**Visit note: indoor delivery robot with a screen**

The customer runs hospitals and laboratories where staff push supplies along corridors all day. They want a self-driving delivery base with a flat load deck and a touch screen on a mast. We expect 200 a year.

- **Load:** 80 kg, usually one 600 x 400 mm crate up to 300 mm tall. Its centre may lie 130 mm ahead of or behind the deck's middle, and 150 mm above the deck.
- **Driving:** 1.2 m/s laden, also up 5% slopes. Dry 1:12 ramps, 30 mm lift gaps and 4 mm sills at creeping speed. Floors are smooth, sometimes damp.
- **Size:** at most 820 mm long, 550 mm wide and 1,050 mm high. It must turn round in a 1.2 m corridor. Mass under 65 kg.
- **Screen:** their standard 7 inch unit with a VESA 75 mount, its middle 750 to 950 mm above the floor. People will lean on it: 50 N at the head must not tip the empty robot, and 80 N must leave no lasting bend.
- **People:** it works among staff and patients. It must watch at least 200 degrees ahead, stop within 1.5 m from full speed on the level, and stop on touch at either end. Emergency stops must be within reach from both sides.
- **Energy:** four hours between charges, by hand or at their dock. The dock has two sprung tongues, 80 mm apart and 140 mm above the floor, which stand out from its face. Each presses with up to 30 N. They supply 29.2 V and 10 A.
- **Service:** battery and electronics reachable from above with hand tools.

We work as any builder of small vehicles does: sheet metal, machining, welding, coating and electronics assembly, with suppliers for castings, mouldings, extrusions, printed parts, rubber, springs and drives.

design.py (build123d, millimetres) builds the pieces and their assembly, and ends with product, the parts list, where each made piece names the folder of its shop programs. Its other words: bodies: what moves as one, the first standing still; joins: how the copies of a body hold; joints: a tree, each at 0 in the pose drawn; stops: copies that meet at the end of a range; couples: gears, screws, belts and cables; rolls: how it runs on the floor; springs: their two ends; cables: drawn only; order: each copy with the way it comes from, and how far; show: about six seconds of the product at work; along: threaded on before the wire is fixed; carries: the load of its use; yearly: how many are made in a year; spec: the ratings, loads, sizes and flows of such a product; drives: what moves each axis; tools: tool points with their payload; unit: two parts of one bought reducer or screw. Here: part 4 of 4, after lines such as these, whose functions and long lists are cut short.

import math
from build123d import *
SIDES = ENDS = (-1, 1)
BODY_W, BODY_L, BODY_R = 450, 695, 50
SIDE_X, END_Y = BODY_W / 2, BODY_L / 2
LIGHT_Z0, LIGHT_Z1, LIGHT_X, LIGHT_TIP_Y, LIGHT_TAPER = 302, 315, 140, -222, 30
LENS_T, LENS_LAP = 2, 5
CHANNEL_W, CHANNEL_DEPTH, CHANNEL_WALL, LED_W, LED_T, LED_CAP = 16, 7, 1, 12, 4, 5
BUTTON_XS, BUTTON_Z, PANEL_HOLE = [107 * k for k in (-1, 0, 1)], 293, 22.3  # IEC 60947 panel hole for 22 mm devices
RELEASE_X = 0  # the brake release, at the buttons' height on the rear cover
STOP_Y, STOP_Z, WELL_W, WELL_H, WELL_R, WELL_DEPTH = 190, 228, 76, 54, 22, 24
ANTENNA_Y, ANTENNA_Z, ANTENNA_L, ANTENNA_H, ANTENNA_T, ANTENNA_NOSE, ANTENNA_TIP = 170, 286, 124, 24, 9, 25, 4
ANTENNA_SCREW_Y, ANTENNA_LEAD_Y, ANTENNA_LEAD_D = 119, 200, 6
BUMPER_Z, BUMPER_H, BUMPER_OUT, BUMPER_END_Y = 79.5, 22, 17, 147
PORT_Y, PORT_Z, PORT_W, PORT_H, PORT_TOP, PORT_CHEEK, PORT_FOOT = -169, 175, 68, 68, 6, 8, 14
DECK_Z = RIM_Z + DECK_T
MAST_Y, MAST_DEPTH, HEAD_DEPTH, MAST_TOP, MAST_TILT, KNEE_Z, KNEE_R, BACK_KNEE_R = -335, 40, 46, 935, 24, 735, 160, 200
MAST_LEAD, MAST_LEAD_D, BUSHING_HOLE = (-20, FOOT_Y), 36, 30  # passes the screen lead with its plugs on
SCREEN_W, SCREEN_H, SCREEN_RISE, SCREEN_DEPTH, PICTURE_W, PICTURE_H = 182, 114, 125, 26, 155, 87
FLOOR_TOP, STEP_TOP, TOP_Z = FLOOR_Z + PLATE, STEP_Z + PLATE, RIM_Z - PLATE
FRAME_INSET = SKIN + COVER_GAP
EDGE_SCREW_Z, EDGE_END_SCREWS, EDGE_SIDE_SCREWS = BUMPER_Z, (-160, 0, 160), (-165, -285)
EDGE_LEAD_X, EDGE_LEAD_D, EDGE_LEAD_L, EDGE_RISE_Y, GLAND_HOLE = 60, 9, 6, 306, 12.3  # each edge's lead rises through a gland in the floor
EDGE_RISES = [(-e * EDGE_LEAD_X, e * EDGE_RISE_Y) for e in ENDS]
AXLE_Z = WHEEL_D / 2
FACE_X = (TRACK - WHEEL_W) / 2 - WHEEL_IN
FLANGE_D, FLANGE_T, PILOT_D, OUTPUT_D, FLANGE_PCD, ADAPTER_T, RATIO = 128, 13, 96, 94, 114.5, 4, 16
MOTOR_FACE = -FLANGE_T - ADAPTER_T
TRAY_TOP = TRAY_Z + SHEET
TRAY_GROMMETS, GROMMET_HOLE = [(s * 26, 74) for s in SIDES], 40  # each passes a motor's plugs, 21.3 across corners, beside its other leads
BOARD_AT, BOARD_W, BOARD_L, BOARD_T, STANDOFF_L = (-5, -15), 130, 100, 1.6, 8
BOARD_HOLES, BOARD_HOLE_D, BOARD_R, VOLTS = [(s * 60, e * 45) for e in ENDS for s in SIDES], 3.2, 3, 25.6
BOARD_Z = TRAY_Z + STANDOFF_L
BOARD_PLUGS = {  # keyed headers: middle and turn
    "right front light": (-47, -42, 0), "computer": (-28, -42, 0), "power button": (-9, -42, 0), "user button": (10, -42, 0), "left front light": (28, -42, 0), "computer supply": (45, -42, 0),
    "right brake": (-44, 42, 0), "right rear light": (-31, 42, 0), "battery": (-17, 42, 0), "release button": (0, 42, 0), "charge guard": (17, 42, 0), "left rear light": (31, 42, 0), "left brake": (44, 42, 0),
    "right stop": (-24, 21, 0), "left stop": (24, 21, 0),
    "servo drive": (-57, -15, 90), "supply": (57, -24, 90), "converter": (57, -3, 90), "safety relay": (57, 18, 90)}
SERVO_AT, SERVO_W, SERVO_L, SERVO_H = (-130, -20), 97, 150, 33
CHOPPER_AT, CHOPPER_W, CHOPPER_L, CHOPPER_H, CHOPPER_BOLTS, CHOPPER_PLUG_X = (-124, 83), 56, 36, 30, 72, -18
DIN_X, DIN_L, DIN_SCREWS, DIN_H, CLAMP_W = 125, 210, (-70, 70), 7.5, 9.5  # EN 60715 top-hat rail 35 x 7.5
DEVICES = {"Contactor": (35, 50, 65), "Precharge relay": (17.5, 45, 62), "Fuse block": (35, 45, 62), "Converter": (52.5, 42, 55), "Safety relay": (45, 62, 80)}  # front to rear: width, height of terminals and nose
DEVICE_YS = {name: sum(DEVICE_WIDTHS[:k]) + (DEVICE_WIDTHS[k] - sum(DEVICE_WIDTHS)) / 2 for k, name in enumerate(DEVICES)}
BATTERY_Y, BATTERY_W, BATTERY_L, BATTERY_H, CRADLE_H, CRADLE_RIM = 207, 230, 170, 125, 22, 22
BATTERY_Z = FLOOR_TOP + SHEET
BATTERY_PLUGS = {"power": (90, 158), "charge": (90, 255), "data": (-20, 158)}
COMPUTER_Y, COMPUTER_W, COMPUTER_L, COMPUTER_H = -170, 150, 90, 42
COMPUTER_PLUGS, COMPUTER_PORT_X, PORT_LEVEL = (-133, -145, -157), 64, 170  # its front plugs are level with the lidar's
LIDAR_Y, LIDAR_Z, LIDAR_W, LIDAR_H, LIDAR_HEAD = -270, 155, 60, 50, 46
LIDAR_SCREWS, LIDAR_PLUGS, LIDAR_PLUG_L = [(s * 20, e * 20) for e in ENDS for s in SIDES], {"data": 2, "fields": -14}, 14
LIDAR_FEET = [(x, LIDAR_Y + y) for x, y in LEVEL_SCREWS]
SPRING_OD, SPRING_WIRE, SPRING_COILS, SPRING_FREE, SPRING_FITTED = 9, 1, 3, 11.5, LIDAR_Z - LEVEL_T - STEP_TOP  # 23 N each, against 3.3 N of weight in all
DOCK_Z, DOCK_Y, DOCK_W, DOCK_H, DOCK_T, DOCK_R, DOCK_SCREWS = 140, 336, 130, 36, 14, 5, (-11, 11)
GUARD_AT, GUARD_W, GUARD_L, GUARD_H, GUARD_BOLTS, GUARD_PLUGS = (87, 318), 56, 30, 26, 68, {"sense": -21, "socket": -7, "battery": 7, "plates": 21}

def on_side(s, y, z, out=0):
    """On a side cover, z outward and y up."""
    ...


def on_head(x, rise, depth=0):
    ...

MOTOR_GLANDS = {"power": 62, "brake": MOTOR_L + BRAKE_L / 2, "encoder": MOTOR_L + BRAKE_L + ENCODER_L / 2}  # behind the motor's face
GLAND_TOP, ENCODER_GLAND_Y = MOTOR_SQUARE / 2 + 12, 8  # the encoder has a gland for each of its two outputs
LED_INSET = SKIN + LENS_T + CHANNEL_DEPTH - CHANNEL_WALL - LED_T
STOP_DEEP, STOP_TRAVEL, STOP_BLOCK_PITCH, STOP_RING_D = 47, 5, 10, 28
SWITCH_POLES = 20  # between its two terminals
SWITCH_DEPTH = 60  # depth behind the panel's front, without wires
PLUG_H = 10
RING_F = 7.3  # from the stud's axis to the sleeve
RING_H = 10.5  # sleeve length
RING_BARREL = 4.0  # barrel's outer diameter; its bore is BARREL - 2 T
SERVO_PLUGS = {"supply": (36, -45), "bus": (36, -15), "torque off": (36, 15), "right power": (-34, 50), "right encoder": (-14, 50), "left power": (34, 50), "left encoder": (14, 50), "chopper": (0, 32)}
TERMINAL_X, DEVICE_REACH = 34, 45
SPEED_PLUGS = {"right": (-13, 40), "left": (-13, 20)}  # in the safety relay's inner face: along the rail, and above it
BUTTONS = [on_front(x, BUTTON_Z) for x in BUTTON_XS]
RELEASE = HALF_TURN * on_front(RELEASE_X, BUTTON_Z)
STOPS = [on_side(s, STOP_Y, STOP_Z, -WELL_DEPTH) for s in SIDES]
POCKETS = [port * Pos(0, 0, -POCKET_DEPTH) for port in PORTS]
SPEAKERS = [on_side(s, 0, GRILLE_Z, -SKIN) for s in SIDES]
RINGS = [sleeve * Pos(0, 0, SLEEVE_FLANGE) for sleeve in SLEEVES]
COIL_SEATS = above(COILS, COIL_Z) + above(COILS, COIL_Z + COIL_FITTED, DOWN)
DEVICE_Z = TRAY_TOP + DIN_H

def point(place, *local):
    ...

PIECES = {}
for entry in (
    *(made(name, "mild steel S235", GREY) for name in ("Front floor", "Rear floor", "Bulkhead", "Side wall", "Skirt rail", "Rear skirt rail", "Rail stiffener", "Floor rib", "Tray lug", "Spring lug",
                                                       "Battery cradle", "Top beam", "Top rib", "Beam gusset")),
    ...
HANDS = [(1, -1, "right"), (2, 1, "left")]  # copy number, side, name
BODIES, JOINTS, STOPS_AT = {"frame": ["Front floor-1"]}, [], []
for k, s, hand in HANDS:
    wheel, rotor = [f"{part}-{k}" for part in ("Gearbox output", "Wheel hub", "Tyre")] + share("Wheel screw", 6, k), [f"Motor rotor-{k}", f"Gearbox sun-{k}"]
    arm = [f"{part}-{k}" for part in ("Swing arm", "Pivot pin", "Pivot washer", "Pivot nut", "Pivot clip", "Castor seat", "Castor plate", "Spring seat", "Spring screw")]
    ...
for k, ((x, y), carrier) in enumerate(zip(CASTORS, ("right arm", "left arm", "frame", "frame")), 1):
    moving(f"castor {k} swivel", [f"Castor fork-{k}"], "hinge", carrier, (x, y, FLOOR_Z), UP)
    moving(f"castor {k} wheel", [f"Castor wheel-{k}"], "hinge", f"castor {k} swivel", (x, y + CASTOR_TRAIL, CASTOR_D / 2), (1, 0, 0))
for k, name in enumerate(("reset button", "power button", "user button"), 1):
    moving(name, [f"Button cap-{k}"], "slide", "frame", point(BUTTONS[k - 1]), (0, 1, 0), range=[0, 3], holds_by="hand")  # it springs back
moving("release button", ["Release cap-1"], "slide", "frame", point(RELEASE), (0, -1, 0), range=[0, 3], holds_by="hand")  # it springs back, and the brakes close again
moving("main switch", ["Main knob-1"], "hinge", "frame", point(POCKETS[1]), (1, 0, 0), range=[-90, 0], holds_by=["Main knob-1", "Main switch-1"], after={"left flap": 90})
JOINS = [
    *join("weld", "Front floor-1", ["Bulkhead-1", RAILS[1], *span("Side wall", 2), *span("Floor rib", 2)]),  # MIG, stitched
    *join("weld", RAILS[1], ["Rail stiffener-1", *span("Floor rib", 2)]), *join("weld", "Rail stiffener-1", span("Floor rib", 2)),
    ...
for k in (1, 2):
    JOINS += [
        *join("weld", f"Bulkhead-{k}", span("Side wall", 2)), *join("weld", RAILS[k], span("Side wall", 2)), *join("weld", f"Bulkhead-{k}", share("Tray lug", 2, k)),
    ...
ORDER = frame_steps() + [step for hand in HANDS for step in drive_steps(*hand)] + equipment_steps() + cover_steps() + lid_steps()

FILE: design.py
def cable(d, finish, *corners, ends_on="frame"):
    """Runs through the corners, each rounded to a little over three diameters."""
    corners = [Vector(corner) for corner in corners]
    ways = [(b - a).normalized() for a, b in zip(corners, corners[1:])]
    through = [(corners[0], ways[0])]
    for corner, before, after in zip(corners[1:], ways, ways[1:]):
        reach = 3.3 * d * math.tan(math.radians(before.get_angle(after)) / 2)
        through += [(corner - before * reach, before), (corner + after * reach, after)]
    through.append((corners[-1], ways[-1]))
    bodies = ["frame"] * (len(through) - 2) + [ends_on] * 2
    return {"d": d, "finish": finish, "through": [[body, [round(v, 2) for v in spot], [round(v, 4) for v in way]] for body, (spot, way) in zip(bodies, through)]}


def rise(spot, z):
    """A plug, and the corner above it."""
    return tuple(spot), (spot[0], spot[1], z)


def drop(spot, z):
    return rise(spot, z)[::-1]


def terminal(name, side, y=0):
    return DIN_X + side * TERMINAL_X, DEVICE_YS[name] + y, DEVICE_Z + DEVICES[name][1]


def header(name):
    return BOARD_AT[0] + BOARD_PLUGS[name][0], BOARD_AT[1] + BOARD_PLUGS[name][1], BOARD_Z + BOARD_T


def servo(name, y=0):
    return SERVO_AT[0] + SERVO_PLUGS[name][0], SERVO_AT[1] + SERVO_PLUGS[name][1] + y, TRAY_TOP + SERVO_H + PLUG_H


def guard(name, y=0):
    return GUARD_AT[0] + GUARD_PLUGS[name], GUARD_AT[1] + y, FLOOR_TOP + GUARD_H + PLUG_H


def speed_plug(hand):
    return DIN_X - DEVICE_REACH - PLUG_H, DEVICE_YS["Safety relay"] + SPEED_PLUGS[hand][0], DEVICE_Z + SPEED_PLUGS[hand][1]


def battery(name, x=0):
    return BATTERY_PLUGS[name][0] + x, BATTERY_PLUGS[name][1], BATTERY_Z + BATTERY_H + PLUG_H


def computer(s, k):
    return s * (COMPUTER_W / 2 + 6), COMPUTER_PLUGS[k], STEP_TOP + 30


def lidar(name):
    return LIDAR_W / 2 + LIDAR_PLUG_L, LIDAR_Y + LIDAR_PLUGS[name], PORT_LEVEL


def link(d, finish, start, z, *rest):
    """Rises from a plug to the height z, runs level past the places given, and drops into the last."""
    *places, end = rest
    return cable(d, finish, *rise(start, z), *((x, y, z) for x, y in places), *drop(end, z))


def harness():
    black, grey, red, orange, yellow, blue = (f"{colour} rubber" for colour in ("black", "grey", "red", "orange", "yellow", "blue"))
    port_x, port_y, level, (mast_x, mast_y) = COMPUTER_PORT_X, COMPUTER_Y - COMPUTER_L / 2 - 12, PORT_LEVEL, MAST_LEAD
    switch = [point(POCKETS[1], e * SWITCH_POLES / 2, 0, -SWITCH_DEPTH) for e in ENDS]
    socket, edge_y, (front_edge, rear_edge) = point(POCKETS[0], 0, 0, -24), END_Y - FRAME_INSET - EDGE_LEAD_L, EDGE_RISES
    reset, power, user, release = (point(place, 0, 0, -38) for place in BUTTONS + [RELEASE])
    cables = [
        link(5, red, battery("power", 4), 258, (94, 108), (76, 92), (76, 10), terminal("Fuse block", -1, 13)),
        link(5, black, battery("power", -4), 258, (86, 111), (69, 95), (69, 2), terminal("Fuse block", -1, 4.5)),
        cable(5, red, *rise(terminal("Fuse block", 1, 4.5), 260), (176, -48, 262), (170, -130, 250), (121, switch[0][1], 225), (121, switch[0][1], PORT_Z), switch[0]),
        cable(5, red, *rise(terminal("Fuse block", 1, -4.5), 248), (177, -47, 248), (163, -125, 243), (121, switch[1][1], 215), (121, switch[1][1], PORT_Z), switch[1]),
        link(5, red, terminal("Fuse block", 1, -13), 274, terminal("Contactor", 1, -13)),
        link(5, red, terminal("Contactor", -1, -13), 274, servo("supply", -3.5)),
        link(5, black, terminal("Fuse block", -1, -13), 266, servo("supply", 3.5)),
        link(5, red, servo("chopper"), 262, (CHOPPER_AT[0] + CHOPPER_PLUG_X, CHOPPER_AT[1], TRAY_TOP + CHOPPER_H + PLUG_H)),
        link(3, red, terminal("Contactor", 1, -4), 250, terminal("Precharge relay", 1)),
        link(3, red, terminal("Precharge relay", -1, -4), 250, terminal("Contactor", -1, 1)),
        link(5, red, terminal("Fuse block", -1, -4.5), 249, header("supply")),
        link(5, red, header("converter"), 246, terminal("Converter", -1, -4)),
        link(4, red, header("computer supply"), 222, (45, -122), computer(1, 0)),
        link(4, grey, header("computer"), 222, (-40, -122), computer(-1, 0)),
        link(4, grey, header("servo drive"), 240, servo("bus")),
        link(4, grey, header("battery"), 262, battery("data")),
        link(4, yellow, terminal("Safety relay", -1, -9), 272, (70, 50), header("safety relay")),
        link(4, yellow, terminal("Safety relay", -1, -2), 267, (-60, 20), servo("torque off")),
        link(3, yellow, terminal("Safety relay", -1, -20), 280, terminal("Precharge relay", -1, 4)),
        link(4, yellow, terminal("Safety relay", -1, -14.5), 288, (98, -10), terminal("Contactor", -1, -4)),
        cable(5, blue, lidar("data"), (port_x, lidar("data")[1], level), (port_x, port_y, level)),
        cable(5, yellow, lidar("fields"), (98, lidar("fields")[1], level), (98, -160, level), (98, -160, 256), (112, -100, 262), (130, -55, 296), *drop(terminal("Safety relay", 1, -18), 296)),
        cable(6, black, (-port_x, port_y, level), (-port_x, -262, level), (-125, -262, level), (-125, -165, level), (-125, -165, 226), (mast_x, -195, 226), (mast_x, -195, 272),  # 350 mm of slack, to lift the lid and unplug it
              (mast_x, mast_y, 272), (mast_x, mast_y, 690), point(on_head(mast_x, 20, 16)), point(on_head(mast_x, SCREEN_RISE + 4 - SCREEN_H / 2, 16))),
        cable(6, orange, socket, (-150, PORT_Y, PORT_Z), (-150, PORT_Y, 236), (-165, -100, 250), (-165, 100, 260), (-90, 235, 248), *drop(guard("socket"), 248)),
        link(6, orange, guard("battery"), 262, battery("charge")),
        link(3, grey, guard("sense"), 262, (12, 200), header("charge guard")),
        cable(4, grey, release, (RELEASE_X, 265, BUTTON_Z), (RELEASE_X, 205, 260), *drop(header("release button"), 260)),
        cable(4, yellow, (front_edge[0], -edge_y, EDGE_SCREW_Z), (*front_edge, EDGE_SCREW_Z), (*front_edge, 182), (108, -290, 182), (108, -163, 182), (108, -163, 250), (122, -100, 260), (140, -55, 303), *drop(terminal("Safety relay", 1, -9), 303)),
        cable(4, yellow, (rear_edge[0], edge_y, EDGE_SCREW_Z), (*rear_edge, EDGE_SCREW_Z), (*rear_edge, 256), (-105, 150, 256), (-105, 77, 256), (-75, 77, 277), *drop(terminal("Safety relay", -1, 7), 277)),
        cable(5, yellow, point(STOPS[0], 0, 0, -STOP_DEEP), (-135, STOP_Y, STOP_Z), (-135, 150, 250), (-135, 100, 250), (-125, 88, 269), *drop(terminal("Safety relay", -1, 18), 269)),
        cable(5, yellow, point(STOPS[1], 0, 0, -STOP_DEEP), (135, STOP_Y, STOP_Z), (135, 150, 265), (159, 128, 265), *drop(terminal("Safety relay", 1, 14), 265)),
        cable(4, yellow, reset, (reset[0], -260, BUTTON_Z), (reset[0], -190, 266), (-95, -140, 260), (-85, -104, 260), (-72, -98, 276), (72, -102, 276), (112, -70, 310), (125, 20, 310), *drop(terminal("Safety relay", 1, 2), 310)),
    ]
    for name, button in (("power button", power), ("user button", user)):
        plug = header(name)
        cables.append(cable(4, grey, *rise(plug, 242), (plug[0], -145, 242), (button[0], -185, 274), (button[0], -260, BUTTON_Z), button))
    for k, s, hand in HANDS:
        hole_x, hole_y = TRAY_GROMMETS[k - 1]
        speed, stop = speed_plug(hand), header(f"{hand} stop")
        for part, gland_y, d, finish, start, (x, y), low in (
            ("power", 0, 7, orange, rise(servo(f"{hand} power"), 249 + 4 * s), (8, 6), 150),
            ("encoder", ENCODER_GLAND_Y, 5, grey, rise(servo(f"{hand} encoder"), 240 + 2 * s), (-11, 5), 149),
            ("encoder", -ENCODER_GLAND_Y, 5, yellow, (speed, (hole_x + 26, *speed[1:])), (-7, -7), 157),
            ("brake", 0, 3, blue, rise(header(f"{hand} brake"), 215), (4, -4), 140),
        ):
            gland, way = (s * (FACE_X + MOTOR_FACE - MOTOR_GLANDS[part]), gland_y, AXLE_Z + GLAND_TOP), (hole_x + s * x, hole_y + y)
            cables.append(cable(d, finish, *start, (*way, start[-1][2]), (*way, low), *drop(gland, low), ends_on=f"{hand} arm"))
        cables.append(cable(4, grey, point(STOPS[k - 1], -s * STOP_BLOCK_PITCH, 0, -STOP_DEEP), (s * 140.5, STOP_Y - STOP_BLOCK_PITCH, STOP_Z), (s * 140.5, 140, 240),
                            (stop[0] + s * 35, 140, 240), (stop[0], 140, 262), *drop(stop, 262)))
        for e, end, way in ((-1, "front", [(s * 34, -100, 232), (s * 34, -128, 232)]), (1, "rear", [(s * 48, 90, 232), (s * 48, 126, 232)])):
            plug, led = header(f"{hand} {end} light"), (s * (SIDE_X - LED_INSET - LED_T / 2), e * (-LIGHT_TIP_Y - LENS_LAP - LED_CAP), (LIGHT_Z0 + LIGHT_Z1) / 2)
            cables.append(cable(4, orange, *rise(plug, 232), *way, (s * 96, e * 132, 276), (s * 200, e * 155, 284), (led[0], e * 190, led[2]), led))
        lead, plug = point(on_side(s, ANTENNA_LEAD_Y, ANTENNA_Z, -5)), point(SPEAKERS[k - 1], 0, 32, -18)
        cables += [
            cable(3, black, *rise(computer(s, 2), 214), (s * 184, -132, 224), (s * 184, -95, 262), (s * 184, 130, 262), (s * 184, ANTENNA_LEAD_Y, ANTENNA_Z), lead),
            cable(3, blue, *rise(computer(s, 1), 204), (s * 177, -130, 204), (s * 177, -120, 222), (s * 180, -102, 222), (s * 198, -85, 222), (s * 198, -85, 190), (s * 198, -58, 190), (s * 198, -58, plug[2]),
                  (s * 178, -35, plug[2]), (s * 178, 0, plug[2]), plug),  # slack for the side panel
            link(3.5, orange, point(RINGS[k - 1], RING_F + RING_H, 0, RING_BARREL / 2), 180 - 5 * s, (GUARD_AT[0] + 5, DOCK_Y - 6), guard("plates", 3 * s)),
        ]
    return cables


product = {
    "name": "Delivery AMR, 80 kg, with screen mast",
    "yearly": 200,
    "pieces": PIECES,
    "bodies": BODIES,
    "joins": JOINS,
    "joints": JOINTS,
    "stops": STOPS_AT,
    "couples": [{"follows": f"{hand} rotor", "drive": f"{hand} wheel", "ratio": RATIO, "between": [f"Gearbox sun-{k}", f"Gearbox output-{k}"], "unit": True} for k, _, hand in HANDS],
    # 0.64 N m rated and 1.27 peak at the motor, 16:1 at 94%; 860 degrees a second is 1.2 m/s
    "drives": [{"joint": f"{hand} wheel", "by": [f"Motor stator-{k}", f"Motor rotor-{k}"], "rated": 9.6, "peak": 19, "speed": 860, "brake": True} for k, _, hand in HANDS],
    "springs": [{"copy": f"Spring-{k}", "from": ["frame", (x, y, STEP_TOP)], "to": ["frame", (x, y, STEP_TOP + SPRING_FITTED)]} for k, (x, y) in enumerate(LIDAR_FEET, 1)]
    + [{"copy": f"Wheel spring-{k}", "from": [f"{hand} arm", point(COIL_SEATS[k - 1])], "to": ["frame", point(COIL_SEATS[k + 1])]} for k, _, hand in HANDS],
    "rolls": {"along": (0, -1, 0), "wheels": [[f"{hand} wheel", f"Tyre-{k}"] for k, _, hand in HANDS] + [[f"castor {k} wheel", f"Castor wheel-{k}"] for k in range(1, 5)]},
    "tools": [{"on": "Deck-1", "at": (0, 0, DECK_Z), "payload_kg": 80}],
    "carries": [{"on": ["Deck-1"], "newtons": 785}],
    # Rails
    #   battery 25.6 V, 40 A: fuse block (40 A), main switch and back, contactor, servo drive, and back by the fuse block's minus terminals; red and black, 6 mm2.
    #     The precharge relay bridges the contactor through 22 ohms for half a second before it closes. The brake chopper, on the drive's bus, burns up to 430 W when the battery takes no charge.
    #   charging 29.2 V, 10 A: the right port or the rear plates, through the charge guard's diodes and 15 A fuses, so that pins and plates are dead until a charger feeds them; 2.5 mm2.
    #   control 25.6 V, 5 A: fuse block (5 A, behind the main switch) to the control board's latch, which the power button sets and the board drops once the computer has halted; on to computer and converter; 1 mm2.
    #   release 25.6 V, 0.6 A: from the control rail ahead of the latch, through the third NC contact of each stop button and the release button in series, to both brakes; each by its own lead to the control board.
    #   24 V regulated, 2.5 A: converter to control board, which passes it to lights, lamps, the servo drive's logic and the safety relay, and that to lidar, coils and brakes; 1.6 A in all.
    #   12 V, 1 A: made in the computer, for the screen.  3.3 V, 1 A: made on the control board.
    # Loads and inputs
    #   each motor (10 A rated, 20 A peak) and its encoder: one channel of the servo drive, by its own two leads through a tray grommet. A third takes the encoder's second output to the safety relay.
    #   each brake (0.3 A), the corner lights (0.1 A each) and the lamps of power and user button: low-side outputs of the control board. Those two buttons are its inputs.
    #   inputs of the safety relay: both wheels' speed and direction, stop buttons, safety edges, the lidar's two safety outputs, reset button and the contactor's mirror contact,
    #     each by its own lead; the socket's pilot pin and the release button's NC contact through the control board.
    #   its outputs: the lidar's field selection, the servo drive's quick stop and both channels of its safe torque off, the contactor, and the brakes' supply.
    #   the release button frees the brakes and holds the drives off only while it is held, with the main switch on and both stop buttons out. The computer needn't run; a flat battery needs the charger.
    #   the charge guard's sense lead tells the control board of a dock or a plug; computer, control board, servo drive and the battery's gauge share one CAN bus; lidar data, speakers and antennas hang on the computer.
    # Plugs on the control board: each kind of lead has a series and pin count of its own
    #   JST VH: supply 2, computer supply 3, converter 4.  Micro-Fit: stops 2, release button 4.
    #   JST XH: lights 2, CAN 3, front buttons 4, safety relay 5.  JST PH: brakes 2, charge guard 3, servo drive 4.
    # Safe speeds, fields and stops, all kept by the safety relay
    #   ahead, to 0.3, 0.6, 0.9 and 1.2 m/s: fields of 0.4, 0.9, 1.5 and 2.4 m beyond the safety edge. They allow 0.25 s for delay and a failed quick stop, and then a skid at 0.4 m/s2:
    #     80 kg 150 mm aft, down 1:12 at a friction of 0.6 or down 5% at 0.4. On the level the tyres give 1.3 to 1.8 m/s2 at 0.6. Ramps steeper than 5% must be dry.
    #   turning on the spot, to 0.4 rad/s: a field 0.1 m round the swept circle.
    #   in reverse, onto the dock, and up to a station: 0.1 m/s at most at any point of the safety edges (it trips at 0.12), with no field. The edges stop it in 12 of their 13 mm of travel.
    #     So a blocked field bars only its own speed, and the robot can always back off or turn away at this one.
    #   a field, a stop button or too high a speed starts the quick stop, 1 m/s2, which the relay follows on both encoders; torque off and brakes come at standstill.
    #     They come at once, and the contactor drops, if a wheel falls 0.15 s behind that ramp or an edge is pressed. A stop button drops the contactor too.
    #   it re-arms only by the reset button, and not on a welded contactor; a field alone needs no reset. Holding the reset button mutes one pressed edge for 3 s, for creeping away from it only.
    # Each cable but the battery rail's and the plates' holds all its cores, the return too. The ties through the slots of bulkheads and tray, and the in-line plugs of the covers' leads, are not drawn
    "cables": harness(),
    "order": ORDER,
    "show": [
        {"light": True, "seconds": 0.4},
        {"move": {"roll": 700}, "seconds": 2.2},
        {"move": {f"castor {k} swivel": 180 for k in range(1, 5)}, "seconds": 0.6},
        {"move": {"roll": 0}, "seconds": 2.2},
        {"move": {"right flap": 90}, "seconds": 0.6},
    ],
    "spec": {
        "size": [BODY_L + 2 * BUMPER_OUT, BODY_W + 2 * BUMPER_OUT, MAST_TOP],
        "grams": 50000,
        "volts": VOLTS, "watts": 450,
    },
}
